We need a brushless servo motor with a holding brake and position feedback, for the axes of industrial robots and machine tools. The customers run the machines themselves and pay for every repair, so a stopped cell hurts them more than the purchase price. Treat it as a premium product. Their fitters must be able to change a broken cable socket or the feedback unit on the machine, without cutting or soldering a lead. We expect 3,000 a year.

It has to give 8 N m continuously and 32 N m at peak, up to 4,000 rpm, in 40 °C air. It runs from our drive on 400 V mains (600 V link), which has a resolver input (7 V, 10 kHz), a thermistor input and a 24 V brake output. With the power off it must hold 10 N m. The shaft end sees 900 N across its middle, and the bearings should last 20,000 h of that at a mean 1,600 rpm. The face may sit against gear oil and the rest gets splashed: IP64. The machine side is fixed: spigot 130 j6 by 3.5 mm, four M10 screws on a 165 mm circle coming from the machine's side, shaft end 19 k6 by 28 mm with a 6 mm key and an M6 centre thread. Keep it within 250 mm behind the mounting face, 155 mm wide, 125 mm above the shaft's centre and 21 kg. The existing cables, a six-pole power plug and a twelve-pole M23 signal plug, arrive along the top from the flange side.

We have our own machine shop, presses, winding and paint lines. Around us there are iron and aluminium foundries, forges, plastics and rubber moulders, extruders, sheet-metal shops, hardeners, platers and the usual electrical suppliers.

**Design reasoning**

## What the ratings ask

8 N m at 4,000 rpm (419 rad/s) is 3,350 W. The hard cases are:

- full torque at steady full speed in 40 °C air, which sets the heat
- 32 N m at peak, which sets magnets, keys and the stator's hold in the body
- 900 N at the middle of the shaft end, which sets the front bearing
- repairs on the machine, which set the wiring

## Layout along the shaft

From the mounting face back come the seal, front bearing, brake, stator, rear bearing and resolver. The rear end of the brake sits inside the front winding head, with about 11 mm of shared length. The connector box stands on top at the rear, its sockets facing the flange.

| Choice | Taken | Alternative | Why it loses |
|---|---|---|---|
| Cooling | closed, plain body | rear fan | 40 mm of fan and cowl makes 264 mm, over the 250 |
| Magnets | samarium cobalt, 5 mm, on the surface | ferrite | about 0.4 T of remanence cannot give the 0.68 T wanted in the gap |
| Brake | behind the front bearing | behind the rear bearing | puts its permanent magnet beside the resolver |
| Body | aluminium | cast iron | the housing alone adds 3.2 kg, and iron carries heat away less well |
| Leads | keyed plugs at each joint | leads soldered through | every socket change would need soldering |

## Torque from the winding

The stator is 132 mm outside, 80 mm in the bore and 96 mm long, with 36 slots for six poles. At 8 N m the shear at the bore is 8 / (2π × 0.040² × 0.096) = 8.3 kPa, low in the 7 to 21 kPa usual for closed rare-earth motors.

Each phase has 96 turns, and a pole gives 2.25 mWb. With a winding and skew factor of 0.955, torque per ampere is 3/√2 × 3 × 96 × 0.00225 × 0.955 = 1.3 N m. So 8 N m takes 6.2 A and the peak 25 A; the power socket carries 30 A. At 4,000 rpm the winding gives 1.3 × 419 / √3 ≈ 315 V between lines, and a 600 V link can supply 600/√2 = 424 V.

A phase is 37 m of 1.7 mm² copper, 0.52 Ω hot, so copper loss is 3 × 6.2² × 0.52 = 60 W. Iron loss is estimated at 160 W at full speed, which is why the sheets are electrical steel. The insulation is class F, 155 °C, and a thermistor in each phase trips at 130 °C.

Six rows of magnets are stepped by a sixth of a slot pitch each, against cogging. A magnet of 21 g pulls outward with 0.0211 × 0.0365 × 419² = 135 N at full speed. The 0.3 mm glass bandage sees 6 × 135 / 2π = 129 N over 15.8 × 0.3 mm, or 27 MPa. The air gap over it is 0.7 mm.

## Keeping the stator still when the body is hot

The stack is shrunk into the housing with 0.2 mm. Aluminium outgrows steel by 0.0015 mm/K on this diameter, so the nominal fit lasts to about 150 °C. The loosest fit the tolerances allow, 0.13 mm, lets go near 110 °C. A 4 mm spring pin through the housing into a notch in the stack therefore backs it up. At peak torque it carries 32 / 0.062 = 520 N, of about 5,600 N in single shear.

## Shaft, bearings and brake

- **Shaft end.** The largest circle left beside the keyway is 15.5 mm: 16 × 32 / (π × 0.0155³) = 44 MPa. Doubled for the keyway's notch, as are 27 MPa of bending from the 900 N, that makes √(54² + 3 × 88²) = 162 MPa, under C45's fatigue limit of about 250 MPa. The key sees 32 / 0.0095 / (16 × 2.5) = 84 MPa, under the 100 MPa usual for a steel hub.
- **Front bearing.** A 6205 locates the rotor. The bearings' centres are 158 mm apart and the load hangs 35.5 mm out, so the front one carries 900 × 193.5 / 158 = 1,100 N. With a 14 kN rating, life is (14,000 / 1,100)³ × 10⁶ / (60 × 1,600) ≈ 21,000 h. The rotor's own weight puts about 20 N more on this bearing and brings that down to about 20,200 h.
- **Rear bearing.** A 6204 slides in its seat against a wave spring. Over 80 K the aluminium grows about 0.14 mm more than the shaft between the bearings.
- **Brake.** A bought 12 N m permanent-magnet unit works on 24 V. Four M5 screws through the front shield's hub hold it, at 12 / 0.031 / 4 = 97 N each. Two half shims set its 0.3 mm gap and slide in from the side, so resetting it leaves the bearing in place.

## Oil outside, leads inside

A double-lip FKM seal runs on a hardened, ground 30 mm sleeve at 6.3 m/s, main lip toward the gear oil. FKM O-rings close both shield joints and the rear cover. Flat gaskets close the box and its sockets, and toothed washers stop the box's feet at 1 mm of gasket and earth them through the paint.

The box ends in three keyed plugs, for phases, brake and feedback, which pass through one window in the housing. A small board beside the resolver takes the resolver, thermistor and harness plugs. The brake's leads cross the stator in sleeving, in a notch in the stack's back.

## How the pieces are made at 3,000 a year

| Pieces | Material | Process and what it asks |
|---|---|---|
| Front and rear shield | A356 | gravity die-cast; 1.2 mm of stock on turned faces, draft, slides round the front neck |
| Housing | 6063-T6 | extruded with the rod channels in the section, sawn, bored, milled |
| Connector box, resolver cover | A380 | pressure die-cast for 3 and 2.5 mm walls |
| Shaft, tie rods | C45 | shaft turned and ground; rods cut and threaded |
| Seal sleeve | 100Cr6 | turned, hardened, ground |
| Bearing cap, resolver claws | 11SMnPb30 | turned |
| Stator and rotor sheets | M400-50A | stamped; 576,000 of each a year pay for the dies |
| Rotor end plates; bandage rings | stainless 303; 304 | turned |
| Brake shims | stainless 304 | stamped |
| Slot liners and wedges | PET film with aramid facing | cut, folded |
| Connection board | FR4 | etched, soldered |
| Gaskets | NBR | die-cut |
| Rating plate; labels | aluminium 5052; PET | blanked; die-cut |

M10 steel inserts take the machine's screws, so repeated motor changes do not wear threads in cast aluminium. Bearings, brake, resolver, magnets, sockets, seals and fasteners are bought.

## Building and repairing

1. Wind and varnish the stator, drop it into the housing at 150 °C, and pin it.
2. Build shaft, rotor, brake, bearings and front shield as one drive end.
3. Slide it in from the front, plugging the brake while it stands 70 mm out.
4. Add the rear shield, draw up four tie rods, then align the resolver and clamp it with three claws.
5. Wire the box on the bench, push in its plugs and screw it down.

A broken socket is changed with a ready-wired box: four box screws, three plugs and the earth screw. The resolver is reached through the rear cover. Neither job takes the motor off the machine.

## Check against the brief

| Target | Verdict |
|---|---|
| 8 N m to 4,000 rpm in 40 °C air | to be tested; estimates are 110 °C at the frame, 121 °C in the winding, but the body's 0.15 m² then sheds only some 160 of 240 W, so the buyer must say what heat the machine's flange can take |
| 32 N m peak | to be tested, near 4,000 rpm also for voltage; the sockets' current (25 of 30 A) and the shaft end (162 of 250 MPa) have room |
| Drive and supply | met for voltage: 315 of 424 V at full speed, 7 V resolver, thermistors, 24 V brake; that the drive gives 6.2 and 25 A is to be confirmed |
| Hold 10 N m | to be tested hot; the brake is rated at 12 N m |
| 900 N, 20,000 h at 1,600 rpm | not shown: about 20,200 h leaves out the magnets' side pull and the grease's life; work out both, and specify a 6205 rated at 14.8 kN (about 24,000 h) |
| IP64 | to be tested, with FKM gaskets |
| Flange and shaft end | met: 130 j6 × 3.5, four M10 on 165 mm, 19 k6 × 28 with 6 mm key and M6 |
| 250 mm behind the face | met: 224 mm |
| 155 mm wide | met: 142.3 mm over the rating plate's studs |
| 125 mm above centre | met: 111 mm |
| 21 kg | met: under 19 kg |
| Cables from the flange side | met for direction and poles; the power plug's make and both pin orders must come from the buyer |
| Socket and feedback changed on the machine | met: only plugs and fasteners; a new resolver is aligned again |
| Premium cost | not costed |

Weak spots still open; the buyer has yet to be asked about the first and the last two:

- At a steady 4,000 rpm under 900 N the front bearing lasts only about 8,000 h.
- The winding's estimate there is 9 K below the thermistors' trip; if the heat test uses that up, 145 °C ones must go in.
- Nitrile gaskets age fast at 110 °C; they suit normal axis duty, where the frame is estimated at 75 °C, but steady full load needs FKM before release.
- A new brake means taking the motor off and drawing the whole drive end.
- A burnt winding is a workshop job: the pin has to be drawn and the housing heated to about 200 °C before the tightest stack comes free.

design.py (build123d, millimetres) builds the pieces and their assembly, and ends with product, the parts list, where each made piece names the folder of its shop programs. Its other words: bodies: what moves as one, the first standing still; joins: how the copies of a body hold; joints: a tree, each at 0 in the pose drawn; flexible: thin and springy; cables: drawn only; order: each copy with the way it comes from, and how far; show: about six seconds of the product at work; stands: false if it is held, hung or bolted down; mounted: what a wall, door or bench holds; part_of: the larger machine; in_place: wound, tied or threaded where it sits; carries: the load of its use; yearly: how many are made in a year; spec: the ratings, loads, sizes and flows of such a product; drives: what moves each axis; tolerances: datums, sizes and fits that matter, by piece. Part 1 of 3:

FILE: design.py
"""Brushless servo motor, 140 frame: six poles, 8 N m, 4,000 rpm, with holding brake and resolver.

Pieces are drawn with the shaft along Z, the drive end toward -Z and the connector box toward +Y.
Names that end in _Z are stations along the shaft, counted from the flange's mounting face.
"""
from math import cos, radians, sin, sqrt, tan

from build123d import *


# ---- frame
SIDE, CORNER_R = 140, 14
HALF = SIDE / 2
PLATE_Z, HOUSING_Z, JOINT_Z, REAR_Z = 48, 58, 200, 210
ROD_D, ROD_PITCH, ROD_Z, ROD_L, ROD_THREAD = 6, 118, 40, 170, 14
DOWEL_D, DOWEL_L, DOWEL_AT, DOWEL_HOLE = 4, 12, (33, -64), 4.2  # clocks each shield, and leaves the centring to its register
SEAM = 0.4  # the chamfer on the housing's ends
STOCK, BOX_STOCK = 1.2, 0.5  # on the machined faces of the gravity-cast shields, and of the pressure-cast box
DRAFT_IN, DRAFT_OUT, DRAFT_SLIDE = 3, 1.5, 2
PLAY = 0.03  # on the diameter of each pilot and register
TAP_DRILL = {2.5: 2.05, 3: 2.5, 4: 3.3, 5: 4.2, 6: 5, 12: 10.5}
PITCH = {2.5: 0.45, 3: 0.5, 4: 0.7, 5: 0.8, 6: 1, 12: 1.5}
KEY_FIT = 0.02  # each keyway is this much narrower than its key, P9
CLEAR = {2.5: 2.9, 3: 3.4, 4: 4.5, 5: 5.5, 6: 6.6}
LOCK_WASHER, SCREW_SEALS = (4.3, 7, 0.5), {2.5: (2.7, 5, 0.5), 4: (4.1, 7.2, 1), 5: (5.7, 9, 1)}  # bore, outside, thickness

FLANGE_T, FLANGE_R, BOLT_CIRCLE = 10, 12, 165
SPIGOT_D, SPIGOT_BORE, SPIGOT_H, SPIGOT_BAND = 130, 124, 3.5, (-0.011, 0.014)
RING_D, RING_BORE, RING_H = 112, 105, 3
BRIDGE_W, BRIDGE_H = 17, 1.5
HUB_D, HUB_Z, HUB_BORE = 48, 2, 33
RIB_ANGLES, RIB_T, RIB_Z, RIB_SWEEP_R = (15, 35, 55, 75), 2.4, 2.5, 41
FLOOR_Z = 11
INSERT_D, INSERT_THREAD, INSERT_COLLAR_D, INSERT_COLLAR_T = 12, 10, 13.5, 1
HUB_SCREW_CIRCLE, HUB_SCREW_Z, HUB_SPOT_D, PAD_D, PAD_Z = 62, 11.5, 10, 78, 8
NECK_FRONT, NECK_REAR, NECK_RIB_W, NECK_BLEND = (SIDE, 61), (133, 55), 4.5, 1.5  # the octagon tapers: across its flats, and their width
NUT_SEAT_D, NUT_SEAT_R = 63, 107  # the sweep of the cutter that levels the nuts' seats
WEB_Z, BOSS_D, BOSS_Z, LOBE_D, INNER_RIB_Z, NECK_BORE = 16, 60, 30.6, 11, 27, 124  # the boss stays 0.4 clear of the cap
REGISTER_L, CORD, GROOVE_W, GROOVE_DEPTH = 6, 1.5, 2.1, 1.2
FRONT_RING, REAR_RING = 127, 125  # the registers' O-rings are stretched 2% into their grooves, and so stay under the housing's lead-ins

# ---- bearings (bore, outside, width, rim of the inner ring) and seal
FRONT_BEARING, FRONT_BEARING_Z = (25, 52, 15, 33.6), 14
REAR_BEARING, REAR_BEARING_Z = (20, 47, 14, 28.6), 172.5
SLEEVE_D, SEAL_D, SEAL_W, SEAL_Z = 30, 40, 7, 4.5
SLEEVE_NOSE_D, SLEEVE_NOSE_L = 27.3, 3.7  # the lead-in of DIN 3760 for the seal's lips
CAP_D, CAP_T, CAP_BORE, CAP_PILOT = 74, 4, 32, 2
CAP_SCREW_CIRCLE, CAP_SCREW_ANGLE, CAP_SINK_D = 64, 45, 6.8
CAP_DOWEL_PROUD = 5  # a dowel through the cap clocks it to the brake and to the shield
CAP_Z = FRONT_BEARING_Z + FRONT_BEARING[2]
WAVE_Z, WAVE_H, WAVE_PRESS = REAR_BEARING_Z + REAR_BEARING[2], 2.5, 0.3

# ---- shaft; the end is DIN 748 19 k6 x 28 with a DIN 6885 A key and a DIN 332 D M6 centre
END_D, END_L, KEY_ANGLE = 19, 28, 30
END_KEY, END_KEY_Z = (6, 6, 22, 3.5), -14  # width, height, length, depth in the shaft
BRAKE_KEY, BRAKE_KEY_Z, CORE_KEY = (8, 7, 14, 4), 53, (10, 8, 80, 5)
BRAKE_SEAT_D, COLLAR_D, CORE_SEAT_D, SHOULDER_D = 30, 42, 36, 26
TAIL_D, TAIL_THREAD, TAIL_Z = 12.7, 12, 219
FRONT_CLIP, REAR_CLIP = (28.6, 1.5, 36), (19, 1.2, 25)  # DIN 471 groove, thickness, outside
CENTRE_THREAD, CENTRE_DEPTH, CENTRE_MOUTH = 6, 16, 9.6
SEAT_FIT, HUB_FIT, CORE_FIT = 0.01, 0.04, 0.05  # over size: the k seats, the s6 seat of the brake's hub, and the seat of the rotor's core
END_BAND, CORE_BAND = (-0.008, 0.005), (-0.045, 0.025)  # about the sizes as drawn: k6 on the end, and the bore of the core's sheets

# ---- brake
BRAKE_D, BRAKE_L, BRAKE_BORE, BRAKE_GAP = 80, 21, 44, 0.3
SHIM_T, SHIM_SPLIT = 0.3, 4.4  # two halves, picked from 0.1 to 0.5 to set the gap
BRAKE_THREAD, BRAKE_LEAD_Z, BRAKE_LEAD_ANGLE = 10, BRAKE_L / 3, 330
BRAKE_Z = CAP_Z + CAP_PILOT + CAP_T + SHIM_T
BRAKE_HUB_D, BRAKE_HUB_Z, COLLAR_Z = 41, 44, 62

# ---- stator
STACK_Z, STACK_L, SHEET_T = 70, 96, 0.5
SHEETS = round(STACK_L / SHEET_T)  # nominal: both stacks are gauged to their length within half a sheet, core plate and varnish included
STACK_MID_Z, STACK_END_Z = STACK_Z + STACK_L / 2, STACK_Z + STACK_L
SHRINK, SHEET_BAND = 0.2, 0.055  # the housing is warmed to 150 C to take the stack
STATOR_PIN = (2.4, 4, 12)  # bore, outside, length: a spring pin keeps the stack from turning when the hot housing eases its grip
STATOR_PIN_X, STATOR_PIN_Z, PIN_NOTCH_W, PIN_NOTCH_FLOOR = 22, 160, 4.3, 59  # it stands upright under the box, on the floor of a notch behind a tooth
MOUTH_Z = STACK_Z - 0.4  # the front register stops short of the stack, whose length varies by a sheet
STATOR_D, STATOR_BORE, REAR_BORE = 132, 80, 130
SWELL, PINCH = 0.08, 0.02  # the shrunk-in stack opens the housing's front mouth and closes its rear one by so much
FRONT_REGISTER_D, REAR_REGISTER_D = STATOR_D + SWELL - PLAY, REAR_BORE - PINCH - PLAY  # each slides into its mouth as the stack leaves it
SLOTS, POLES = 36, 6
SLOT_ANGLE, POLE_ANGLE = 360 / SLOTS, 360 / POLES
TOOTH_W, SLOT_MOUTH, SLOT_IN, SLOT_CENTRE, WEDGE_CENTRE = 3.4, 2.4, 41, 53, 42.3
NOTCH_W, NOTCH_DEPTH, NOTCH_ANGLE = 5, 3.7, 140  # the way of the brake's leads behind a tooth,
LEAD_SLOT_W, LEAD_SLOT_Z, LEAD_GROOVE_R, LEAD_GROOVE_Z = 8, 63.5, 63, 44  # and through the front shield's register and bore
HOSE_W, HOSE_T, HOSE_WALL = 4.8, 2.6, 0.4  # their sleeving, pressed flat
LINER_T, CUFF, WEDGE_LAP, TAPE_T = 0.25, 3, 4, 0.25  # the insulation is class F, 155 C
COIL_IN, COIL_OUT, HEAD_L, HEAD_NECK = 40.8, 55.7, 19, 6.5
HEAD_Z = STACK_END_Z + HEAD_L
PHASES = {"U": (54.1, 58.8, 0), "V": (48.4, 53.6, 20), "W": (42, 47.9, 40)}  # the head's inner and outer radius, the first coil's angle; V is wound the other way round
START_ANGLE, STAR_ANGLE = 138, 290
PTC_D, PTC_L, PTC_ANGLES = 3, 8, {"V": 20, "W": 40, "U": 60}  # one in each phase, between two of its coils

# ---- rotor
CORE_D, MAGNET_T, MAGNET_ARC, TILES = 68, 5, 50, 6
ROTOR_R = CORE_D / 2 + MAGNET_T
SKEW_STEP = SLOT_ANGLE / TILES  # from one ring of magnets to the next, against cogging
BANDAGE_T, GLUE_GAP, TILE_GAP = 0.3, 0.05, 0.2
TILE_L, SHEET_D = STACK_L / TILES - TILE_GAP, CORE_D - 2 * GLUE_GAP  # room for the glue between the magnets and under them
RIVET_D, RIVET_CIRCLE, RIVETS = 4, 56, 3
END_PLATE_T, END_PLATE_L, END_PLATE_BORE, RIM_D, RIM_BORE = 2.5, 6, 44, 76.4, 70
BAND_T, BAND_L = 1, 4.5

# ---- housing
CHANNEL_D, CHANNEL_PITCH, EXTRUDED_BORE = 16, 114, 128
WINDOW_X, WINDOW_Z, WINDOW_L, WINDOW_W = -1.5, 189.25, 57, 10  # the three plugs of the box go down through it
EARTH_X, EARTH_Z, EARTH_SEAT_D, EARTH_SEAT_DEPTH = -22, 174, 18, 0.3  # a spot face that is left bare
LUG_REACH, LUG_ANGLE, LUG_T, LUG_H = 6.5, 45, 0.8, 9
TAG_L, TAG_W, TAG_T, TAG_Y, TAG_Z, TAG_PITCH, TAG_RIVET_D = 74, 26, 0.8, 35, 98.5, 64, 2.5
WARNING_SIDE, WARNING_Z, DOT_D, DOT_X, DOT_Z, FILM_T = 30, 91.5, 20, -15.5, 26.5, 0.2

# ---- inside of the rear shield, resolver and cover
CHAMBER_D, CHAMBER_Z, REAR_HUB_D, REAR_HUB_Z, REAR_HUB_BORE = 120, 198, 57, 172, 34
RESOLVER_D, RESOLVER_BODY_D, RESOLVER_ROTOR_D = 52, 46, 32
RESOLVER_Z, RESOLVER_FLANGE_T, RESOLVER_L, NUT_Z = 192, 8, 22, 212
CLAW_CIRCLE, CLAW_D, CLAW_LIP_D, CLAW_LIP_T, CLAW_ANGLE = 60, 7, 13, 2, 90
CLAW_GAP = 0.2  # under the foot, so that the lip bears first
BUSH_D, BUSH_BORE, BUSH_L, WEB_BUSH_AT = 16, 13, 5, (16, 38)
BOARD_Z, BOARD_T, BOARD_IN, BOARD_OUT, BOARD_ARC, BOARD_MID = 202, 1.6, 38, 57, 116, 47.5
BOARD_SCREW_ANGLES = (-51, 0, 51)
SOCKETS = {"Resolver": (6, -22), "Harness": (8, 19), "Thermistor": (2, 38)}  # ways, angle on the board; the holes are those of JST PH
PIN_PITCH, PLUG_H = 2, 8
NETS = {"EXC+": "red", "EXC-": "white", "SIN+": "yellow", "SIN-": "blue", "COS+": "brown", "COS-": "black", "PTC+": "orange", "PTC-": "violet"}  # and the colour of each lead
WAYS = {"Harness": list(NETS), "Resolver": list(NETS)[5::-1], "Thermistor": list(NETS)[:5:-1]}  # the net on each way of a socket, for board and leads alike
COVER_D, COVER_H, COVER_WALL, COVER_FLANGE_D, COVER_FLANGE_T = 124, 14, 2.5, 132, 4
COVER_RING, COVER_CORD, COVER_GROOVE_D, COVER_GROOVE_W, COVER_GROOVE_DEPTH = 120, 2, 122.2, 2.8, 1.5  # the ring is stretched 2% on to the groove's inner wall, and stays there
COVER_RIM_R, COVER_SCREW_CIRCLE, EAR_D = 67, 138, 12

# ---- connector box and receptacles; heights count from the housing's top
GASKET_T, GASKET_FREE = 1, 1.2  # as screwed down, and as cut
BOX_SPACER = (*LOCK_WASHER[:2], GASKET_T)  # stops each foot at the gasket's thickness, and earths it through the paint
BOX_Z, BOX_L, BOX_W, BOX_H, BOX_ROOF_L, BOX_WALL, BOX_FRONT_T = 148, 50, 69, 40, 20, 3, 6
FOOT_W, FOOT_T, FOOT_PITCH_X, FOOT_PITCH_Z = 90, 5, 79, 40
POWER_AT, POWER_FLANGE, POWER_FLANGE_T, POWER_PITCH, POWER_HOLE, POWER_L = (-12, 21.5), 39, 3.5, 28, 22, 24
SIGNAL_AT, SIGNAL_FLANGE, SIGNAL_FLANGE_T, SIGNAL_PITCH, SIGNAL_HOLE, SIGNAL_L = (21, 23.5), 25.5, 2, 19.8, 19, 21
SIGNAL_SCREW_HOLE = 2.7
CONTACT_TAIL = 9  # behind a receptacle's flange
POWER_D, BRAKE_WIRE_D, SIGNAL_D, LEAD_BEND = 2.4, 1.5, 1.1, 3.5  # leads, and their bend radius in diameters
PIGTAIL_D = 2.2  # the brake's own leads with their sleeving, too thick to get in between winding head and armature

# ---- keyed couplings that part box, stator, rear shield and brake from each other
COUPLINGS = {"Phase": (3, 1, 5.7, 18.4, 7), "Brake": (2, 1, 3, 7, 5), "Feedback": (4, 2, 3, 13.4, 6.6)}  # ways in a row, rows, pitch, width, thickness
MOUTHS = {"Phase": (-8, 61.5), "Brake": (-23, 58.5), "Feedback": (WEB_BUSH_AT[0], 60)}  # x and y of each socket under the housing's window
SOCKET_L, NOSE_L, GRIP_L, COUPLING_WALL = 12, 8, 15, 0.8
EAR_PITCH, EAR_DROP, EAR_W, EAR_T = 21, 11, 6.4, 2  # of the feedback socket, which is screwed to the rear shield's web
FRONT_SOCKET_R, FRONT_SOCKET_ANGLE = 52, 178


def slope(angle):
    return tan(radians(angle))


def polar(radius, angle):
    return (radius * cos(radians(angle)), radius * sin(radians(angle)))


def square(pitch, centre=(0, 0)):
    return [(centre[0] + i * pitch / 2, centre[1] + j * pitch / 2) for i, j in ((1, 1), (-1, 1), (-1, -1), (1, -1))]


def circle_of(diameter, count, start=0):
    return [polar(diameter / 2, start + k * 360 / count) for k in range(count)]


FLANGE_HOLES = circle_of(BOLT_CIRCLE, 4, 45)
HUB_SCREWS = circle_of(HUB_SCREW_CIRCLE, 4)
CAP_SCREWS, CAP_DOWEL_AT = circle_of(CAP_SCREW_CIRCLE, 2, CAP_SCREW_ANGLE), polar(HUB_SCREW_CIRCLE / 2, CAP_SCREW_ANGLE + 90)
EAR_SCREWS = [(MOUTHS["Feedback"][0] + side * EAR_PITCH / 2, MOUTHS["Feedback"][1] - EAR_DROP) for side in (-1, 1)]
RODS = square(ROD_PITCH)
RIVET_HOLES = circle_of(RIVET_CIRCLE, RIVETS, 60)
CLAWS = circle_of(CLAW_CIRCLE, 3, CLAW_ANGLE)
BOARD_SCREWS = [polar(BOARD_MID, angle) for angle in BOARD_SCREW_ANGLES]
COVER_SCREWS = circle_of(COVER_SCREW_CIRCLE, 4, 45)
FEET = [(i * FOOT_PITCH_X / 2, (BOX_L + j * FOOT_PITCH_Z) / 2) for i, j in square(2)]  # x, and z from the box's front
POWER_PINS = [(0, 0), *circle_of(11.5, 5, 10)]
SIGNAL_PINS = [*circle_of(13, 9, 10), *circle_of(5.4, 3, 30)]


# ---------------------------------------------------------------- sketches that several pieces use

def outline(corners, plane=Plane.XY):
    """A polygon; a third number rounds that corner."""
    with BuildSketch(plane) as sketch:
        Polygon(*[corner[:2] for corner in corners], align=None)
        for x, y, radius in (corner for corner in corners if len(corner) == 3):
            fillet(sketch.vertices().sort_by_distance((x, y, 0))[0], radius)
    return sketch.sketch


def mirrored(upper):
    """An outline's corners from those above its axis of symmetry."""
    return [*upper, *[(x, -y, *radius) for x, y, *radius in reversed(upper)]]


def half_section(corners):
    """What a revolve about Z starts from: corners as (radius, z)."""
    return outline(corners, Plane.XZ)


def sector(inner, outer, start, end, inset=0, corner=0, z=0):
    """Part of a ring between two angles, its straight sides moved in by inset."""
    with BuildSketch(Plane.XY.offset(z)) as sketch:
        Circle(outer)
        Circle(inner, mode=Mode.SUBTRACT)
        for angle, side, edge in ((start, 1, Align.MIN), (end, -1, Align.MAX)):
            with Locations(Rot(0, 0, angle) * Pos(0, side * inset)):
                Rectangle(4 * outer, 2 * outer, align=(Align.CENTER, edge), mode=Mode.INTERSECT)
        if corner:
            fillet(sketch.vertices(), corner)
    return sketch.sketch


def blind(d, depth):
    """A drilled hole from z = 0 down, with its point."""
    return [(0, 0), (d / 2, 0), (d / 2, -depth), (0, -depth - d / 2 * slope(20))]


def tapped(size, length):
    """A blind tapped hole from z = 0 down, drilled three pitches deeper than its thread."""
    return [(0, 0), (size / 2, 0), (size / 2, -length), (TAP_DRILL[size] / 2, -length), *blind(TAP_DRILL[size], length + 3 * PITCH[size])[2:]]


def drilling(corners):
    with BuildPart() as hole:
        revolve(half_section(corners), Axis.Z)
    return hole.part


def register(diameter, face, end):
    """A shield's joint face and spigot, from the outside in, as the lathe leaves them."""
    r, way = diameter / 2, 1 if end > face else -1
    return [(SIDE * 0.7, face), (r, face), (r, end - way * 0.8), (r - 0.5, end)]


def ring_groove(diameter, face, way):
    """The O-ring's groove in a spigot."""
    middle, root = face + way * REGISTER_L * 0.45, diameter / 2 - GROOVE_DEPTH
    return [(root, middle - GROOVE_W / 2), (root, middle + GROOVE_W / 2), (root + 2, middle + GROOVE_W / 2), (root + 2, middle - GROOVE_W / 2)]


# ---------------------------------------------------------------- front shield

def drafted_plate(radius, back, edge):
    """A square plate whose inner face, at its edge, thickens toward the neck so that the slides draw."""
    way = 1 if edge > back else -1
    rise = way * slope(DRAFT_SLIDE)
    with BuildPart() as plate:
        with BuildSketch(Plane.XY.offset(back)):
            RectangleRounded(SIDE, SIDE, radius)
        extrude(amount=edge - back + 2 * way)
        roof = [(-SIDE, back), (SIDE, back), (SIDE, edge - HALF * rise), (0, edge + HALF * rise), (-SIDE, edge - HALF * rise)]
        for plane in (Plane.XZ, Plane.YZ):
            extrude(outline(roof, plane), amount=SIDE, both=True, mode=Mode.INTERSECT)
    return plate.part


def neck():
    """The octagon between the two plates: flush with the flange's sides, it tapers to the rear plate and is blended into it."""
    flats = (NECK_FRONT[0] / 2, NECK_REAR[0] / 2)
    diagonals = (sum(NECK_FRONT) / sqrt(8), sum(NECK_REAR) / sqrt(8))
    plate = PLATE_Z - 0.2
    with BuildPart() as octagon:
        for k, (front, rear) in enumerate((flats, diagonals) * 2):
            side = [(FLANGE_T - 1, front), (FLANGE_T, front), (plate, rear, NECK_BLEND), (plate, rear + NECK_BLEND + 0.5), (plate + 1, rear + NECK_BLEND + 0.5)]
            extrude(outline(mirrored(side), Plane((0, 0, 0), x_dir=(0, 0, 1), z_dir=(*polar(1, 45 * k + 90), 0))), amount=SIDE, both=True, mode=Mode.INTERSECT if k else Mode.ADD)
    return octagon.part


def cored_pocket(inner, outer, start, end, inset, floor, corner=2):
    """A drafted pocket in the flange's face; its sizes hold at the height of the ribs."""
    top = -SPIGOT_H - STOCK - 0.5
    grow = (RIB_Z - top) * slope(DRAFT_IN)
    with BuildPart() as pocket:
        extrude(sector(inner - grow, outer + grow, start, end, inset - grow, corner, top), amount=floor - top, dir=(0, 0, 1), taper=DRAFT_IN)
        fillet(pocket.edges().group_by(Axis.Z)[-1], 0.8)
    return pocket.part


def front_casting():
    """The front shield as it leaves the die."""
    across, top = NECK_REAR[0] / 2, -SPIGOT_H - STOCK
    mouth, boss = MOUTH_Z + STOCK, BOSS_Z + STOCK
    first, second, third, fourth = RIB_ANGLES
    with BuildPart() as shield:
        add(drafted_plate(FLANGE_R, -STOCK, FLANGE_T))
        add(drafted_plate(CORNER_R, HOUSING_Z + STOCK, PLATE_Z - 0.2))
        add(neck())
        with BuildSketch(Plane.XY.offset(FLANGE_T)):  # a rib on each flat
            with PolarLocations(0, 4):
                add(outline(mirrored([(across - 1, NECK_RIB_W), (across, NECK_RIB_W), (across, NECK_RIB_W / 2 + 0.6, 1), (HALF, NECK_RIB_W / 2)])))
        extrude(amount=PLATE_Z - FLANGE_T)
        revolve(half_section([(0, 0), (SPIGOT_D / 2 + STOCK + 0.2, 0), (SPIGOT_D / 2 + STOCK, top), (0, top)]), Axis.Z)
        revolve(half_section([(0, HOUSING_Z), (STATOR_D / 2 + STOCK + 0.2, HOUSING_Z), (STATOR_D / 2 + STOCK, mouth), (0, mouth)]), Axis.Z)

        with BuildSketch(Plane.XZ):  # the face that the hub, the ribs, the inner ring and the bridges end in
            with BuildLine():
                lip, sweep = (RING_BORE / 2 + 0.3, -RING_H), (RIB_SWEEP_R, RIB_Z)
                Polyline(sweep, (HUB_D / 2 - 0.3, RIB_Z), (HUB_D / 2 - 0.5, HUB_Z - STOCK), (0, HUB_Z - STOCK), (0, top), (SPIGOT_BORE / 2 + 0.5, top),
                         (SPIGOT_BORE / 2 + 0.35, -BRIDGE_H), (RING_D / 2 - 0.35, -BRIDGE_H), (RING_D / 2 - 0.45, -RING_H), lip)
                TangentArc(sweep, lip, tangent=(1, 0))
            make_face()
        revolve(axis=Axis.Z, mode=Mode.SUBTRACT)
        pockets = [cored_pocket(HUB_D / 2, RING_BORE / 2, start, end, RIB_T / 2, FLOOR_Z) for start, end in ((-first, first), (first, second), (second, third), (third, fourth))]
        pockets[0] -= drilling([(0, PAD_Z), (PAD_D / 2, PAD_Z, 0.8), (PAD_D / 2 + 0.4, FLOOR_Z + 1), (0, FLOOR_Z + 1)])  # a pad round each hub screw
        grooves = [cored_pocket(RING_D / 2, SPIGOT_BORE / 2, start, end, RIB_T / 2, FLOOR_Z) for start, end in ((-first, first), (first, second), (third, fourth))]
        between_bridges = cored_pocket(RING_D / 2 - 0.2, SPIGOT_BORE / 2 + 0.2, -45, 45, BRIDGE_W / 2, RIB_Z, corner=1.4)
        for cutters in (pockets, [between_bridges], grooves):
            with PolarLocations(0, 4):
                add(cutters, mode=Mode.SUBTRACT)

        # the brake's room, the bearing boss and its ribs
        lean = slope(DRAFT_OUT)
        revolve(half_section([(0, mouth), (NECK_BORE / 2, mouth), (NECK_BORE / 2 - (mouth - WEB_Z) * lean, WEB_Z, 3),
                              (BOSS_D / 2 + (boss - WEB_Z) * slope(DRAFT_IN), WEB_Z, 2), (BOSS_D / 2, boss), (0, boss)]), Axis.Z, mode=Mode.SUBTRACT)
        with BuildSketch(Plane.XY.offset(mouth)):  # the groove of the brake's leads
            with PolarLocations(LEAD_GROOVE_R - LEAD_SLOT_W / 2, 1, NOTCH_ANGLE):
                RectangleRounded(LEAD_SLOT_W, LEAD_SLOT_W + 2, 2)
        extrude(amount=LEAD_GROOVE_Z - mouth, taper=DRAFT_OUT, mode=Mode.SUBTRACT)
        with Locations(Plane.XY.offset(WEB_Z)), Locations(*HUB_SCREWS, CAP_DOWEL_AT):
            Cone(LOBE_D / 2 + (boss - WEB_Z) * slope(DRAFT_IN), LOBE_D / 2, boss - WEB_Z, align=(Align.CENTER, Align.CENTER, Align.MIN))
        with BuildSketch(Plane.XY.offset(WEB_Z)):
            with PolarLocations((BOSS_D + NECK_BORE) / 4, 8, 22.5):
                Rectangle((NECK_BORE - BOSS_D) / 2 + 4, 4.2)
        extrude(amount=INNER_RIB_Z - WEB_Z, taper=DRAFT_IN)
        seat, seal, bore = FRONT_BEARING[1] / 2 - STOCK, SEAL_D / 2 - STOCK, HUB_BORE / 2 - STOCK
        revolve(half_section([(0, boss), (seat + 0.2, boss), (seat - 0.4, FRONT_BEARING_Z + STOCK, 0.8), (seal + 0.2, FRONT_BEARING_Z + STOCK), (seal - 0.3, SEAL_Z + STOCK, 0.8),
                              (bore + 0.1, SEAL_Z + STOCK), (bore - 0.1, HUB_Z - STOCK), (0, HUB_Z - STOCK)]), Axis.Z, mode=Mode.SUBTRACT)
    return shield.part


FRONT_SPIGOT = [(SIDE * 0.7, 0), (SPIGOT_D / 2, 0), (SPIGOT_D / 2, -SPIGOT_H + 0.6), (SPIGOT_D / 2 - 0.6, -SPIGOT_H)]
FRONT_BORE = [(FRONT_BEARING[1] / 2 + 0.6, BOSS_Z), (FRONT_BEARING[1] / 2, BOSS_Z - 0.6), (FRONT_BEARING[1] / 2, FRONT_BEARING_Z), (SEAL_D / 2 + 3, FRONT_BEARING_Z),
              (SEAL_D / 2 + 3, FRONT_BEARING_Z - 1), (SEAL_D / 2 + 0.5, FRONT_BEARING_Z - 1), (SEAL_D / 2, FRONT_BEARING_Z - 2), (SEAL_D / 2, SEAL_Z), (HUB_BORE / 2, SEAL_Z), (HUB_BORE / 2, HUB_Z - 1)]


def make_front_shield():
    with BuildPart() as shield:
        add(front_casting())
        revolve(half_section([*FRONT_SPIGOT, (0, -SPIGOT_H), (0, -6), (SIDE * 0.7, -6)]), Axis.Z, mode=Mode.SUBTRACT)
        revolve(half_section([*register(FRONT_REGISTER_D, HOUSING_Z, MOUTH_Z), (0, MOUTH_Z), (0, MOUTH_Z + 2), (SIDE * 0.7, MOUTH_Z + 2)]), Axis.Z, mode=Mode.SUBTRACT)
        revolve(half_section(ring_groove(STATOR_D, HOUSING_Z, 1)), Axis.Z, mode=Mode.SUBTRACT)
        revolve(half_section([(0, BOSS_Z + 2), (BRAKE_D / 2, BOSS_Z + 2), (BRAKE_D / 2, BOSS_Z), *FRONT_BORE, (0, HUB_Z - 1)]), Axis.Z, mode=Mode.SUBTRACT)
        with Locations((0, 0, HUB_Z - 1)):
            Cylinder(HUB_D / 2 + 2, 2, mode=Mode.SUBTRACT)
        with Locations(Plane.XY.reverse()), Locations(*FLANGE_HOLES):
            CounterBoreHole(INSERT_D / 2, INSERT_COLLAR_D / 2, INSERT_COLLAR_T, FLANGE_T + 2)
        with Locations(Plane.XY.reverse()), Locations(*HUB_SCREWS):
            CounterBoreHole(CLEAR[5] / 2, HUB_SPOT_D / 2, HUB_SCREW_Z, BOSS_Z + 1)
        with Locations(Plane.XY.offset(PLATE_Z - 2)), PolarLocations(NUT_SEAT_R, 4, 45):
            Cylinder(NUT_SEAT_D / 2, 4, mode=Mode.SUBTRACT)
        with Locations(Plane.XY.offset(LEAD_SLOT_Z)), PolarLocations(STATOR_D / 2, 1, NOTCH_ANGLE):
            Box(2 * LEAD_SLOT_W, LEAD_SLOT_W, STACK_Z - LEAD_SLOT_Z, align=(Align.CENTER, Align.CENTER, Align.MIN), mode=Mode.SUBTRACT)
        with Locations(Plane.XY.offset(HOUSING_Z)):
            with Locations(*RODS):
                Hole(CLEAR[ROD_D] / 2, HOUSING_Z - PLATE_Z + 1)
            with Locations(DOWEL_AT):
                add(drilling(blind(DOWEL_HOLE, DOWEL_L / 2 + 1)), mode=Mode.SUBTRACT)
        with Locations((*CAP_DOWEL_AT, BOSS_Z)):
            add(drilling(blind(DOWEL_HOLE, CAP_DOWEL_PROUD + 1)), mode=Mode.SUBTRACT)
    return shield.part


# ---------------------------------------------------------------- housing

HOUSING_L = JOINT_Z - HOUSING_Z
HOUSING_BORE = [(STATOR_D / 2 + 0.5, 0), (STATOR_D / 2, 1), (STATOR_D / 2, STACK_END_Z - HOUSING_Z), (REAR_BORE / 2, STACK_END_Z - HOUSING_Z), (REAR_BORE / 2, HOUSING_L - 1), (REAR_BORE / 2 + 0.5, HOUSING_L)]
FOOT_THREAD, TAG_HOLE_DEPTH = 9.5, 7
WINDOW_DEPTH = 14


def make_housing():
    with BuildPart() as housing:
        with BuildSketch():
            RectangleRounded(SIDE, SIDE, CORNER_R)
            with Locations(*square(CHANNEL_PITCH)):
                Circle(CHANNEL_D / 2, mode=Mode.SUBTRACT)
        extrude(amount=HOUSING_L)
        chamfer([edge for face in housing.faces().filter_by(Axis.Z) for edge in face.outer_wire().edges()], SEAM)
        revolve(half_section([(0, 0), *HOUSING_BORE, (0, HOUSING_L)]), Axis.Z, mode=Mode.SUBTRACT)
        with Locations(*[Location((x, HALF, BOX_Z + z - HOUSING_Z), (-90, 0, 0)) for x, z in FEET]):
            add(drilling(tapped(4, FOOT_THREAD)), mode=Mode.SUBTRACT)
        with Locations(Location((EARTH_X, HALF, EARTH_Z - HOUSING_Z), (-90, 0, 0))):
            CounterBoreHole(2, EARTH_SEAT_D / 2, EARTH_SEAT_DEPTH, WINDOW_DEPTH)
        with Locations(Location((STATOR_PIN_X, HALF, STATOR_PIN_Z - HOUSING_Z), (-90, 0, 0))):
            Hole(STATOR_PIN[1] / 2, WINDOW_DEPTH)
        with BuildSketch(Plane((WINDOW_X, HALF, WINDOW_Z - HOUSING_Z), x_dir=(1, 0, 0), z_dir=(0, -1, 0))):
            SlotOverall(WINDOW_L, WINDOW_W)
        extrude(amount=WINDOW_DEPTH, mode=Mode.SUBTRACT)
        with Locations(*[Location((-HALF, TAG_Y, TAG_Z + end * TAG_PITCH / 2 - HOUSING_Z), (0, -90, 0)) for end in (-1, 1)]):
            add(drilling(blind(TAG_RIVET_D, TAG_HOLE_DEPTH)), mode=Mode.SUBTRACT)
        with Locations(Location((*DOWEL_AT, 0), (180, 0, 0)), (*DOWEL_AT, HOUSING_L)):
            add(drilling(blind(DOWEL_D - 0.01, DOWEL_L / 2 + 1)), mode=Mode.SUBTRACT)
    return housing.part


def make_tie_rod():
    with BuildPart() as rod:
        Cylinder(ROD_D / 2, ROD_L, align=(Align.CENTER, Align.CENTER, Align.MIN))
        chamfer(rod.edges().filter_by(GeomType.CIRCLE), 0.5)
    return rod.part


def make_rating_plate():
    with BuildPart() as plate:
        with BuildSketch():
            RectangleRounded(TAG_L, TAG_W, 0.5)
            with GridLocations(TAG_PITCH, 0, 2, 1):
                Circle(CLEAR[TAG_RIVET_D] / 2, mode=Mode.SUBTRACT)
        extrude(amount=TAG_T)
    return plate.part


WARNING_CORNERS = [(*corner, 0.5) for corner in circle_of(2 * WARNING_SIDE / sqrt(3), 3, -90)]


def make_warning_label():
    with BuildPart() as label:
        extrude(outline(WARNING_CORNERS), amount=FILM_T, dir=(0, 0, 1))
    return label.part


def make_round_label():
    with BuildPart() as label:
        Cylinder(DOT_D / 2, FILM_T, align=(Align.CENTER, Align.CENTER, Align.MIN))
    return label.part


# ---------------------------------------------------------------- rear shield and cover; the shield's z counts from the joint with the housing, the cover's from its seat on the rim

RIM_T = REAR_Z - JOINT_Z
CLAW_THREAD = 7.5


def rear_casting():
    """The rear shield as it leaves the die. All but its rim is."""
    nose, web, floor, post = REAR_HUB_Z - JOINT_Z - STOCK, -REGISTER_L - STOCK, CHAMBER_Z - JOINT_Z + STOCK, BOARD_Z - JOINT_Z
    spring, resolver, lean = WAVE_Z + WAVE_H - JOINT_Z - STOCK, RESOLVER_Z - JOINT_Z + STOCK, slope(DRAFT_IN)
    with BuildPart() as shield:
        with BuildSketch(Plane.XY.offset(-STOCK)):
            RectangleRounded(SIDE, SIDE, CORNER_R)
        extrude(amount=RIM_T + 2 * STOCK, taper=DRAFT_OUT)
        fillet(shield.edges().group_by(Axis.Z)[-1], 3)
        revolve(half_section([(0, 0), (REAR_BORE / 2 + STOCK + 0.2, 0), (REAR_BORE / 2 + STOCK, web), (REAR_BORE / 2 - 4, web), (REAR_BORE / 2 - 4.5, -REGISTER_L),
                              (REAR_HUB_D / 2 + (web - nose) * lean, -REGISTER_L, 2), (REAR_HUB_D / 2, nose), (0, nose)]), Axis.Z)
        with Locations(Plane.XY.offset(-REGISTER_L).reverse()), Locations(*[(x, -y) for x, y in CLAWS]):
            Cone(5, 5 - 10 * lean, 10, align=(Align.CENTER, Align.CENTER, Align.MIN))
        revolve(half_section([(0, RIM_T + 2), (CHAMBER_D / 2 + 2 * lean, RIM_T + 2), (CHAMBER_D / 2 - (RIM_T - floor + STOCK) * lean, floor - STOCK, 1.5), (CLAW_CIRCLE / 2 + 6, floor - STOCK), (CLAW_CIRCLE / 2 + 5, floor),
                              (RESOLVER_D / 2 - STOCK + 0.1, floor), (RESOLVER_D / 2 - STOCK - 0.3, resolver, 0.8), (REAR_HUB_BORE / 2 - STOCK - 0.1, resolver), (REAR_HUB_BORE / 2 - STOCK + 0.1, spring),
                              (REAR_BEARING[1] / 2 - STOCK - 0.4, spring, 0.8), (REAR_BEARING[1] / 2 - STOCK + 0.2, nose), (0, nose)]), Axis.Z, mode=Mode.SUBTRACT)
        with Locations(Plane.XY.offset(floor - 2)), Locations(*BOARD_SCREWS):
            Cone(4, 3.7, post - floor + 2, align=(Align.CENTER, Align.CENTER, Align.MIN))
    return shield.part


REAR_SEAT = [(REAR_BEARING[1] / 2 + 0.6, REAR_HUB_Z - JOINT_Z), ((REAR_BEARING[1] + 0.02) / 2, REAR_HUB_Z - JOINT_Z + 0.6), ((REAR_BEARING[1] + 0.02) / 2, WAVE_Z + WAVE_H - JOINT_Z),
             (REAR_HUB_BORE / 2, WAVE_Z + WAVE_H - JOINT_Z), (REAR_HUB_BORE / 2, RESOLVER_Z - JOINT_Z + 1)]
RESOLVER_SEAT = [(RESOLVER_D / 2 + 0.5, CHAMBER_Z - JOINT_Z), ((RESOLVER_D + PLAY) / 2, CHAMBER_Z - JOINT_Z - 0.5), ((RESOLVER_D + PLAY) / 2, RESOLVER_Z - JOINT_Z)]


def make_rear_shield():
    nose, floor = REAR_HUB_Z - JOINT_Z, CHAMBER_Z - JOINT_Z
    with BuildPart() as shield:
        add(rear_casting())
        split(bisect_by=Plane.XY.offset(RIM_T), keep=Keep.BOTTOM)
        revolve(half_section([*register(REAR_REGISTER_D, 0, -REGISTER_L), (REAR_BORE / 2 - 5, -REGISTER_L), (REAR_BORE / 2 - 5, -8), (SIDE * 0.7, -8)]), Axis.Z, mode=Mode.SUBTRACT)
        revolve(half_section(ring_groove(REAR_BORE, 0, -1)), Axis.Z, mode=Mode.SUBTRACT)
        revolve(half_section([(0, nose - 2), (REAR_HUB_D, nose - 2), (REAR_HUB_D, nose), *REAR_SEAT, (0, REAR_SEAT[-1][1])]), Axis.Z, mode=Mode.SUBTRACT)
        revolve(half_section([(0, floor + 2), (CLAW_CIRCLE / 2 + 7, floor + 2), (CLAW_CIRCLE / 2 + 7, floor), *RESOLVER_SEAT, (0, RESOLVER_SEAT[-1][1])]), Axis.Z, mode=Mode.SUBTRACT)
        with Locations(Plane.XY.offset(RIM_T)):
            for places, d in ((RODS, ROD_D), (COVER_SCREWS, 4), (BOARD_SCREWS + EAR_SCREWS, 3), ([WEB_BUSH_AT], BUSH_D)):
                with Locations(*places):
                    Hole(d / 2, RIM_T + REGISTER_L + 1)
        with Locations(Plane.XY.offset(floor)), Locations(*CLAWS):
            add(drilling(tapped(3, CLAW_THREAD)), mode=Mode.SUBTRACT)
        with Locations(Location((*DOWEL_AT, 0), (180, 0, 0))):
            add(drilling(blind(DOWEL_HOLE, DOWEL_L / 2 + 1)), mode=Mode.SUBTRACT)
    return shield.part


def cover_rim():
    """The outline of the cover's flange."""
    with BuildSketch() as rim:
        Circle(COVER_RIM_R)
        Rectangle(COVER_FLANGE_D, COVER_FLANGE_D, mode=Mode.INTERSECT)  # the die's gate lies on one of the flats
        with Locations(*COVER_SCREWS):
            Circle(EAR_D / 2)
        fillet([v for v in rim.vertices() if abs(Vector(v).length - COVER_RIM_R) < 0.01 and min(abs(v.X), abs(v.Y)) > EAR_D], 3)
    return rim.sketch


def make_resolver_cover():
    """A shallow cup over the resolver and the board."""
    r, lean, ring, half = COVER_D / 2, COVER_H * slope(DRAFT_IN), COVER_GROOVE_D / 2 + COVER_GROOVE_W / 2, COVER_GROOVE_W / 2
    with BuildPart() as cover:
        extrude(cover_rim(), amount=COVER_FLANGE_T, taper=DRAFT_OUT)
        revolve(half_section([(0, 0), (r + 2, 0), (r + 2, COVER_FLANGE_T), (r - 0.15, COVER_FLANGE_T, 1), (r - lean, COVER_H, 5), (0, COVER_H)]), Axis.Z)
        revolve(half_section([(0, 0), (r - COVER_WALL, 0), (r - COVER_WALL - lean, COVER_H - COVER_WALL, 2.5), (0, COVER_H - COVER_WALL)]), Axis.Z, mode=Mode.SUBTRACT)
        revolve(half_section([(ring - half, 0), (ring + half, 0), (ring + half - 0.1, COVER_GROOVE_DEPTH, 0.3), (ring - half + 0.1, COVER_GROOVE_DEPTH, 0.3)]), Axis.Z, mode=Mode.SUBTRACT)
        with Locations(*COVER_SCREWS):
            Cone(CLEAR[4] / 2, CLEAR[4] / 2 + 0.2, COVER_FLANGE_T, align=(Align.CENTER, Align.CENTER, Align.MIN), mode=Mode.SUBTRACT)
    return cover.part


CLAW_H = RESOLVER_Z + RESOLVER_FLANGE_T - CHAMBER_Z - CLAW_GAP


def make_resolver_claw():
    with BuildPart() as claw:
        revolve(half_section([(0, 0), (CLAW_D / 2, 0), (CLAW_D / 2, CLAW_H), (CLAW_LIP_D / 2, CLAW_H), (CLAW_LIP_D / 2, CLAW_H + CLAW_LIP_T), (0, CLAW_H + CLAW_LIP_T)]), Axis.Z)
        Hole(CLEAR[3] / 2)
    return claw.part


def socket_place(name):
    """Where a socket stands on the board; its row of pins runs along its own X."""
    return Location((*polar(BOARD_MID, SOCKETS[name][1]), 0), (0, 0, SOCKETS[name][1] + 90))


def pin_row(ways):
    return [((k - (ways - 1) / 2) * PIN_PITCH, 0) for k in range(ways)]


def make_connection_board():
    with BuildPart() as board:
        extrude(sector(BOARD_IN, BOARD_OUT, -BOARD_ARC / 2, BOARD_ARC / 2), amount=BOARD_T)
        with Locations(*BOARD_SCREWS):
            Hole(1.6)
        for name, (ways, _) in SOCKETS.items():
            with Locations(socket_place(name)), Locations(*pin_row(ways)):
                Hole(0.375)
    return board.part


# ---------------------------------------------------------------- connector box; it stands on z = 0, its front at y = 0, its rear toward -Y

BOX_DRAFT = 1


def box_block(half_width, front, rear, top, roof_end, draft):
    """A block with drafted walls and a roof that falls at 45 degrees to the rear."""
    with BuildPart() as block:
        with BuildSketch():
            with Locations((0, (front + rear) / 2)):
                Rectangle(2 * half_width, front - rear)
        extrude(amount=top, taper=draft)
        split(bisect_by=Plane((0, -roof_end, top), z_dir=(0, -1, 1)), keep=Keep.BOTTOM)
    return block.part


def box_room():
    """The box's hollow."""
    with BuildPart() as room:
        add(box_block(BOX_W / 2 - BOX_WALL, -BOX_FRONT_T, BOX_WALL - BOX_L, BOX_H - BOX_WALL + 0.5, BOX_ROOF_L - BOX_WALL * slope(22.5), DRAFT_OUT))
        fillet(room.edges().filter_by(lambda edge: edge.center().Z > 0.1), 1.2)
    return room.part


def box_casting():
    """The box as it leaves the die, with stock on its base and its front."""
    with BuildPart() as box:
        add(box_block(BOX_W / 2 + 0.3, BOX_STOCK + 0.5, -BOX_L, BOX_H, BOX_ROOF_L, BOX_DRAFT))
        fillet(box.edges().filter_by(lambda edge: edge.center().Z > 0.1 and edge.center().Y < -1), 0.8)
        with BuildSketch():
            with Locations((0, (BOX_STOCK + 0.5 - BOX_L) / 2)):
                Rectangle(FOOT_W, BOX_L + BOX_STOCK + 0.5)
        extrude(amount=FOOT_T, taper=BOX_DRAFT)
        fillet([edge for edge in box.edges().filter_by(Axis.Y) if abs(edge.center().Z - FOOT_T) < 0.01 and abs(edge.center().X) < FOOT_PITCH_X / 2], 0.8)
        add(box_room(), mode=Mode.SUBTRACT)
        extrude(box.faces().sort_by(Axis.Z)[0], amount=BOX_STOCK)
        for at, hole in ((POWER_AT, POWER_HOLE), (SIGNAL_AT, SIGNAL_HOLE)):  # cored by a slide
            with Locations(on_box_front(*at) * Pos(0, 0, -BOX_FRONT_T / 2)):
                Cone(hole / 2 - 1.2, hole / 2 - BOX_STOCK, BOX_FRONT_T + 4, mode=Mode.SUBTRACT)
    return box.part


def on_box_front(x, height):
    """A place on the box's front, looking out of it."""
    return Location((x, 0, height - GASKET_T), (-90, 0, 0))


def make_connector_box():
    with BuildPart() as box:
        add(box_casting())
        split(bisect_by=Plane.XY)
        split(bisect_by=Plane.XZ)
        with Locations(*[(x, -z) for x, z in FEET]):
            Hole(CLEAR[4] / 2)
        for at, hole, pitch, thread in ((POWER_AT, POWER_HOLE, POWER_PITCH, 4), (SIGNAL_AT, SIGNAL_HOLE, SIGNAL_PITCH, 2.5)):
            with Locations(on_box_front(*at)):
                Hole(hole / 2, BOX_FRONT_T + 2)
            with Locations(*[on_box_front(*screw) for screw in square(pitch, at)]):
                add(drilling(tapped(thread, BOX_FRONT_T + 2.5)), mode=Mode.SUBTRACT)
    return box.part


def make_box_gasket():
    with BuildPart() as gasket:
        with BuildSketch():
            with Locations((0, -BOX_L / 2)):
                RectangleRounded(FOOT_W + 0.6, BOX_L + 0.6, 0.5)
            with Locations((0, -(BOX_L + BOX_FRONT_T - BOX_WALL) / 2)):
                RectangleRounded(BOX_W - 2 * BOX_WALL, BOX_L - BOX_FRONT_T - BOX_WALL, 1.2, mode=Mode.SUBTRACT)
            with Locations(*[(x, -z) for x, z in FEET]):
                Circle(BOX_SPACER[1] / 2 + 0.1, mode=Mode.SUBTRACT)
        extrude(amount=GASKET_FREE)
    return gasket.part


def flange_sketch(side, pitch, screw):
    with BuildSketch() as flange:
        RectangleRounded(side, side, (side - pitch) / 2.5)
        with Locations(*square(pitch)):
            Circle(screw / 2, mode=Mode.SUBTRACT)
    return flange.sketch


def make_power_gasket():
    with BuildPart() as gasket:
        extrude(flange_sketch(POWER_FLANGE, POWER_PITCH, CLEAR[4]), amount=GASKET_FREE)
        Hole(POWER_HOLE / 2)
    return gasket.part


def make_signal_gasket():
    with BuildPart() as gasket:
        extrude(flange_sketch(SIGNAL_FLANGE, SIGNAL_PITCH, SIGNAL_SCREW_HOLE), amount=GASKET_FREE)
        Hole(SIGNAL_HOLE / 2)
    return gasket.part


# ---------------------------------------------------------------- stator

def slot_radius(centre, inset=0):
    """Of the circle about centre that touches the slot's sides."""
    return centre * sin(radians(SLOT_ANGLE / 2)) - TOOTH_W / 2 - inset


def slot_side(x, inset=0):
    """Half the slot's width at x, between teeth of even width."""
    return x * slope(SLOT_ANGLE / 2) - (TOOTH_W / 2 + inset) / cos(radians(SLOT_ANGLE / 2))


def slot(start, inset=0, mouth=False, centre=SLOT_CENTRE):
    """A slot along +X, from start to its round end about centre."""
    radius = slot_radius(centre, inset)
    x, y = polar(radius, 90 + SLOT_ANGLE / 2)
    ends = mirrored([(centre + x, y), (start, slot_side(start, inset))])
    with BuildSketch() as sketch:
        with BuildLine():
            Polyline(*ends)
            ThreePointArc(ends[0], (centre + radius if centre > start else centre - radius, 0), ends[-1])
        make_face()
        if mouth:
            with Locations((start, 0)):
                Rectangle(4, SLOT_MOUTH)
    return sketch.sketch


NOTCH = mirrored([(STATOR_D / 2 - NOTCH_DEPTH, NOTCH_W / 2, 0.5), (STATOR_D / 2 + 1, NOTCH_W / 2)])
PIN_NOTCH = [(STATOR_PIN_X + aside, y, *radius) for y, aside, *radius in mirrored([(PIN_NOTCH_FLOOR, PIN_NOTCH_W / 2, 0.5), (STATOR_D / 2, PIN_NOTCH_W / 2)])]


def make_stator_lamination():
    with BuildPart() as lamination:
        with BuildSketch():
            Circle((STATOR_D + SHRINK) / 2)
            Circle(STATOR_BORE / 2, mode=Mode.SUBTRACT)
            with PolarLocations(0, SLOTS, SLOT_ANGLE / 2):
                add(slot(SLOT_IN, mouth=True), mode=Mode.SUBTRACT)
            add(outline(NOTCH), rotation=NOTCH_ANGLE, mode=Mode.SUBTRACT)
            add(outline(PIN_NOTCH), mode=Mode.SUBTRACT)
        extrude(amount=SHEET_T)
    return lamination.part


LINER_L, WEDGE_END = STACK_L + 2 * CUFF, SLOT_IN + WEDGE_LAP


def make_slot_liner():
    """A strip folded to a U, about the centre of its bottom; its legs reach the tooth tips."""
    with BuildPart() as liner:
        with BuildSketch():
            with Locations((-SLOT_CENTRE, 0)):
                add(slot(SLOT_IN))
                add(slot(SLOT_IN - 1, LINER_T), mode=Mode.SUBTRACT)
        extrude(amount=LINER_L)
    return liner.part


def make_slot_wedge():
    """A U-shaped closure, about the centre of its crown, which rests on the tooth tips; its legs lap inside the liner's."""
    with BuildPart() as wedge:
        with BuildSketch():
            with Locations((-WEDGE_CENTRE, 0)):
                add(slot(WEDGE_END, LINER_T, centre=WEDGE_CENTRE))
                add(slot(WEDGE_END + 1, 2 * LINER_T, centre=WEDGE_CENTRE), mode=Mode.SUBTRACT)
        extrude(amount=LINER_L)
    return wedge.part


def coil_sides(phase):
    """A phase's twelve bundles of 48 wires, inside liner and closure."""
    with BuildSketch() as side:
        add(slot(WEDGE_END + 0.02, LINER_T + 0.02))
        add(slot(WEDGE_END + 1, 2 * LINER_T + 0.02, centre=WEDGE_CENTRE))
    with BuildSketch() as sides:
        for way in (-1, 1):
            with PolarLocations(0, POLES, PHASES[phase][2] + way * SLOT_ANGLE / 2):
                add(side.sketch)
    return sides.sketch


def head(phase, skin=0):
    """A phase's six coil heads, pressed to one ring that arches over the other phases' slots, and grown by skin; z = 0 is the stack's end"""
    near, far, first = PHASES[phase]
    foot = CUFF + TAPE_T
    with BuildPart() as ring:
        with BuildSketch(Plane.XZ):
            add(outline([(COIL_IN, foot), (near, HEAD_NECK), (near, HEAD_L, 1), (far, HEAD_L, 1), (far, HEAD_NECK), (max(far, COIL_OUT), foot + 2), (COIL_OUT, foot)]))
            if skin:
                offset(amount=skin, kind=Kind.INTERSECTION)
                Rectangle(2 * (COIL_IN - skin), 2 * HEAD_L, mode=Mode.SUBTRACT)  # drawn tight round the inner edge, clear of the rotor
        revolve(axis=Axis.Z)
        with BuildSketch():
            with PolarLocations(0, POLES, first):
                add(sector(STATOR_BORE / 2, STATOR_D / 2, SLOT_ANGLE, POLE_ANGLE - SLOT_ANGLE, skin - TAPE_T - 0.02))
        extrude(amount=HEAD_NECK + 2 * TAPE_T - skin, mode=Mode.SUBTRACT)
    return ring.part


def head_middle(phase, angle):
    return polar(sum(PHASES[phase][:2]) / 2, angle)

def make_phase_winding(phase):
    """Six coils of sixteen turns in series, as one bundle; z = 0 is the middle of the stack."""
    with BuildPart() as winding:
        with Locations((0, 0, STACK_L / 2)):
            add(head(phase))
        mirror(about=Plane.XY)
        extrude(coil_sides(phase), amount=STACK_L / 2 + CUFF + TAPE_T, both=True)
        with Locations((*head_middle(phase, PTC_ANGLES[phase]), STACK_L / 2 + HEAD_L)):
            Hole(PTC_D / 2 + 0.02, PTC_L)
    return winding.part


def make_head_tape(phase, rear):
    """Wraps one phase's head on all sides, down to the liners' cuffs: two layers lie between phases, and one toward rotor, brake and frame."""
    with BuildPart() as tape:
        add(head(phase, TAPE_T))
        add(head(phase), mode=Mode.SUBTRACT)
        extrude(coil_sides(phase), amount=CUFF + 1, mode=Mode.SUBTRACT)
        if rear:  # where the phase's ends and the thermistor's leads come out
            with Locations(*[(*head_middle(phase, angle), HEAD_L + TAPE_T) for angle in (START_ANGLE, STAR_ANGLE, PTC_ANGLES[phase])]):
                Hole(PTC_D / 2, 2 * TAPE_T)
        else:
            mirror(about=Plane.XY, mode=Mode.REPLACE)
    return tape.part


OVER_HEAD_R, IN_NOTCH_R = PHASES["U"][1] + TAPE_T + HOSE_T / 2, STATOR_D / 2 - NOTCH_DEPTH + HOSE_T / 2
HOSE_WAY = [(OVER_HEAD_R, STACK_Z - HEAD_L + 3.5), (OVER_HEAD_R, STACK_Z - 7), (IN_NOTCH_R, STACK_Z - 1.5), (IN_NOTCH_R, HEAD_Z - 3.5)]  # radius and station


def make_lead_sleeve():
    """Takes the brake's leads over the front head, through the stack's notch and over the rear head."""
    with BuildPart() as sleeve:
        with BuildLine(Plane.XZ) as way:
            FilletPolyline(*HOSE_WAY, radius=LEAD_BEND * BRAKE_WIRE_D)
        with BuildSketch(Plane.XY.offset(HOSE_WAY[0][1])):
            with Locations((OVER_HEAD_R, 0)):
                SlotOverall(HOSE_W, HOSE_T, rotation=90)
                SlotOverall(HOSE_W - 2 * HOSE_WALL, HOSE_T - 2 * HOSE_WALL, rotation=90, mode=Mode.SUBTRACT)
        sweep(path=way.wire())
    return sleeve.part


# ---------------------------------------------------------------- rotor

def stepped(steps, lead=0.5):
    """Corners of a stepped shaft from (diameter, start, end), with a chamfer on each outer edge."""
    corners = []
    for k, (d, start, end) in enumerate(steps):
        before, after = steps[k - 1][0] if k else 0, steps[k + 1][0] if k + 1 < len(steps) else 0
        up, down = (min(lead, (d - other) / 2) for other in (before, after))
        corners += [(d / 2 - up, start), (d / 2, start + up)] if up > 0 else [(d / 2, start)]
        corners += [(d / 2, end - down), (d / 2 - down, end)] if down > 0 else [(d / 2, end)]
    return [corner for k, corner in enumerate(corners) if not k or (Vector(corner) - Vector(corners[k - 1])).length > 1e-6]


SHAFT_STEPS = [(END_D + SEAT_FIT, -END_L, 0), (FRONT_BEARING[0] + SEAT_FIT, 0, CAP_Z), (BRAKE_SEAT_D + HUB_FIT, CAP_Z, COLLAR_Z), (COLLAR_D, COLLAR_Z, STACK_Z),
               (CORE_SEAT_D + CORE_FIT, STACK_Z, STACK_END_Z + 1), (SHOULDER_D, STACK_END_Z + 1, REAR_BEARING_Z), (REAR_BEARING[0] + SEAT_FIT, REAR_BEARING_Z, RESOLVER_Z),
               (TAIL_D - 0.02, RESOLVER_Z, NUT_Z - 3), (TAIL_THREAD, NUT_Z - 3, TAIL_Z)]
SHAFT_GROOVES = [(FRONT_CLIP[0], BRAKE_HUB_Z - FRONT_CLIP[1] - 0.1, BRAKE_HUB_Z), (REAR_CLIP[0], WAVE_Z, WAVE_Z + REAR_CLIP[1] + 0.1), (TAIL_THREAD - 1.6, NUT_Z - 3, NUT_Z - 0.5)]
KEYWAYS = [(END_KEY, END_KEY_Z, END_D), (BRAKE_KEY, BRAKE_KEY_Z, BRAKE_SEAT_D), (CORE_KEY, STACK_MID_Z, CORE_SEAT_D)]


def key_place(key, z, diameter):
    """The floor of a keyway, which looks along +X."""
    return Plane((diameter / 2 - key[3], 0, z), x_dir=(0, 0, 1), z_dir=(1, 0, 0))


def make_shaft():
    with BuildPart() as shaft:
        revolve(half_section([(0, -END_L), *stepped(SHAFT_STEPS), (0, TAIL_Z)]), Axis.Z)
        for d, start, end in SHAFT_GROOVES:
            revolve(half_section([(d / 2, start), (d, start), (d, end), (d / 2, end)]), Axis.Z, mode=Mode.SUBTRACT)
        for key, z, diameter in KEYWAYS:
            with BuildSketch(key_place(key, z, diameter)):
                SlotOverall(key[2], key[0] - KEY_FIT)
            extrude(amount=key[1], mode=Mode.SUBTRACT)
        with Locations(Location((0, 0, -END_L), (180, 0, 0))):
            add(drilling(tapped(CENTRE_THREAD, CENTRE_DEPTH)), mode=Mode.SUBTRACT)
            add(drilling([(0, 0), (CENTRE_MOUTH / 2, 0), (0, -CENTRE_MOUTH / 2 / slope(30))]), mode=Mode.SUBTRACT)
    return shaft.part


SLEEVE_BORE = FRONT_BEARING[0] - 0.02
SLEEVE = [(SLEEVE_BORE / 2 + 0.3, 0), (SLEEVE_NOSE_D / 2, 0), (SLEEVE_D / 2, SLEEVE_NOSE_L), (SLEEVE_D / 2, FRONT_BEARING_Z), (SLEEVE_BORE / 2 + 0.5, FRONT_BEARING_Z), (SLEEVE_BORE / 2, FRONT_BEARING_Z - 0.5), (SLEEVE_BORE / 2, 0.3)]


def make_seal_sleeve():
    with BuildPart() as sleeve:
        revolve(half_section(SLEEVE), Axis.Z)
    return sleeve.part


CAP_L = 2 * CAP_PILOT + CAP_T
CAP_STEPS = [(FRONT_BEARING[1] - PLAY, 0, CAP_PILOT), (CAP_D, CAP_PILOT, CAP_PILOT + CAP_T), (BRAKE_BORE - PLAY, CAP_PILOT + CAP_T, CAP_L)]
CAP_INSIDE = [(FRONT_BEARING[1] / 2 - 4, 0), (FRONT_BEARING[1] / 2 - 4, 1), (CAP_BORE / 2, 1), (CAP_BORE / 2, CAP_L)]


def make_bearing_cap():
    """Presses on the front bearing's outer ring and centres the brake."""
    with BuildPart() as cap:
        revolve(half_section([*stepped(CAP_STEPS, 0.4), *reversed(CAP_INSIDE)]), Axis.Z)
        with Locations(*HUB_SCREWS):
            Hole(CLEAR[5] / 2)
        with Locations(CAP_DOWEL_AT):
            Hole((DOWEL_D - 0.01) / 2)
        with Locations(*[Location((*xy, CAP_PILOT), (180, 0, 0)) for xy in CAP_SCREWS]):
            CounterSinkHole(CLEAR[3] / 2, CAP_SINK_D / 2, counter_sink_angle=90)
    return cap.part


def make_brake_shim():
    """One half, which slides in from the side between cap and brake."""
    with BuildPart() as shim:
        with BuildSketch():
            add(sector(BRAKE_BORE / 2 + 0.05, CAP_D / 2, -90, 90, SHIM_SPLIT / 2, corner=0.5))
            with Locations(*[polar(HUB_SCREW_CIRCLE / 2, angle - CAP_SCREW_ANGLE) for angle in (0, 90)]):
                Circle(CLEAR[6] / 2, mode=Mode.SUBTRACT)
            with Locations((CAP_SCREW_CIRCLE / 2, 0)):
                Circle(CLEAR[3] / 2, mode=Mode.SUBTRACT)
        extrude(amount=SHIM_T)
    return shim.part


def make_rotor_lamination():
    with BuildPart() as lamination:
        with BuildSketch():
            Circle(SHEET_D / 2)
            Circle(CORE_SEAT_D / 2, mode=Mode.SUBTRACT)
            RectangleRounded(CORE_SEAT_D / 2 + CORE_KEY[1] - CORE_KEY[3] + 0.3, CORE_KEY[0] + 0.1, 0.4, align=(Align.MIN, Align.CENTER), mode=Mode.SUBTRACT)
            with Locations(*RIVET_HOLES):
                Circle((RIVET_D + 0.1) / 2, mode=Mode.SUBTRACT)
        extrude(amount=SHEET_T)
    return lamination.part


END_PLATE_OUTSIDE = [(RIM_D / 2 - 0.3, END_PLATE_L), (RIM_D / 2, END_PLATE_L - 0.3), (RIM_D / 2, END_PLATE_T), (ROTOR_R, END_PLATE_T - 1), (ROTOR_R, 0)]
END_PLATE_INSIDE = [(RIM_BORE / 2, END_PLATE_L), (RIM_BORE / 2, END_PLATE_T), (END_PLATE_BORE / 2, END_PLATE_T), (END_PLATE_BORE / 2, 0)]


def make_rotor_end_plate():
    """An L section: its web holds the magnets' ends, its rim the edge of the bandage."""
    with BuildPart() as plate:
        revolve(half_section([*END_PLATE_OUTSIDE, *reversed(END_PLATE_INSIDE)]), Axis.Z)
        with Locations(*RIVET_HOLES):
            Hole((RIVET_D + 0.1) / 2)
    return plate.part


BAND_R = RIM_D / 2 + BANDAGE_T
BAND_INSIDE = [(BAND_R + 0.3, 0), (BAND_R + GLUE_GAP, 0.5), (BAND_R + GLUE_GAP, BAND_L - BAND_T), (RIM_BORE / 2, BAND_L - BAND_T), (RIM_BORE / 2, BAND_L)]


def make_bandage_ring():
    with BuildPart() as ring:
        revolve(half_section([*BAND_INSIDE, (BAND_R + BAND_T, BAND_L), (BAND_R + BAND_T, 0)]), Axis.Z)
    return ring.part
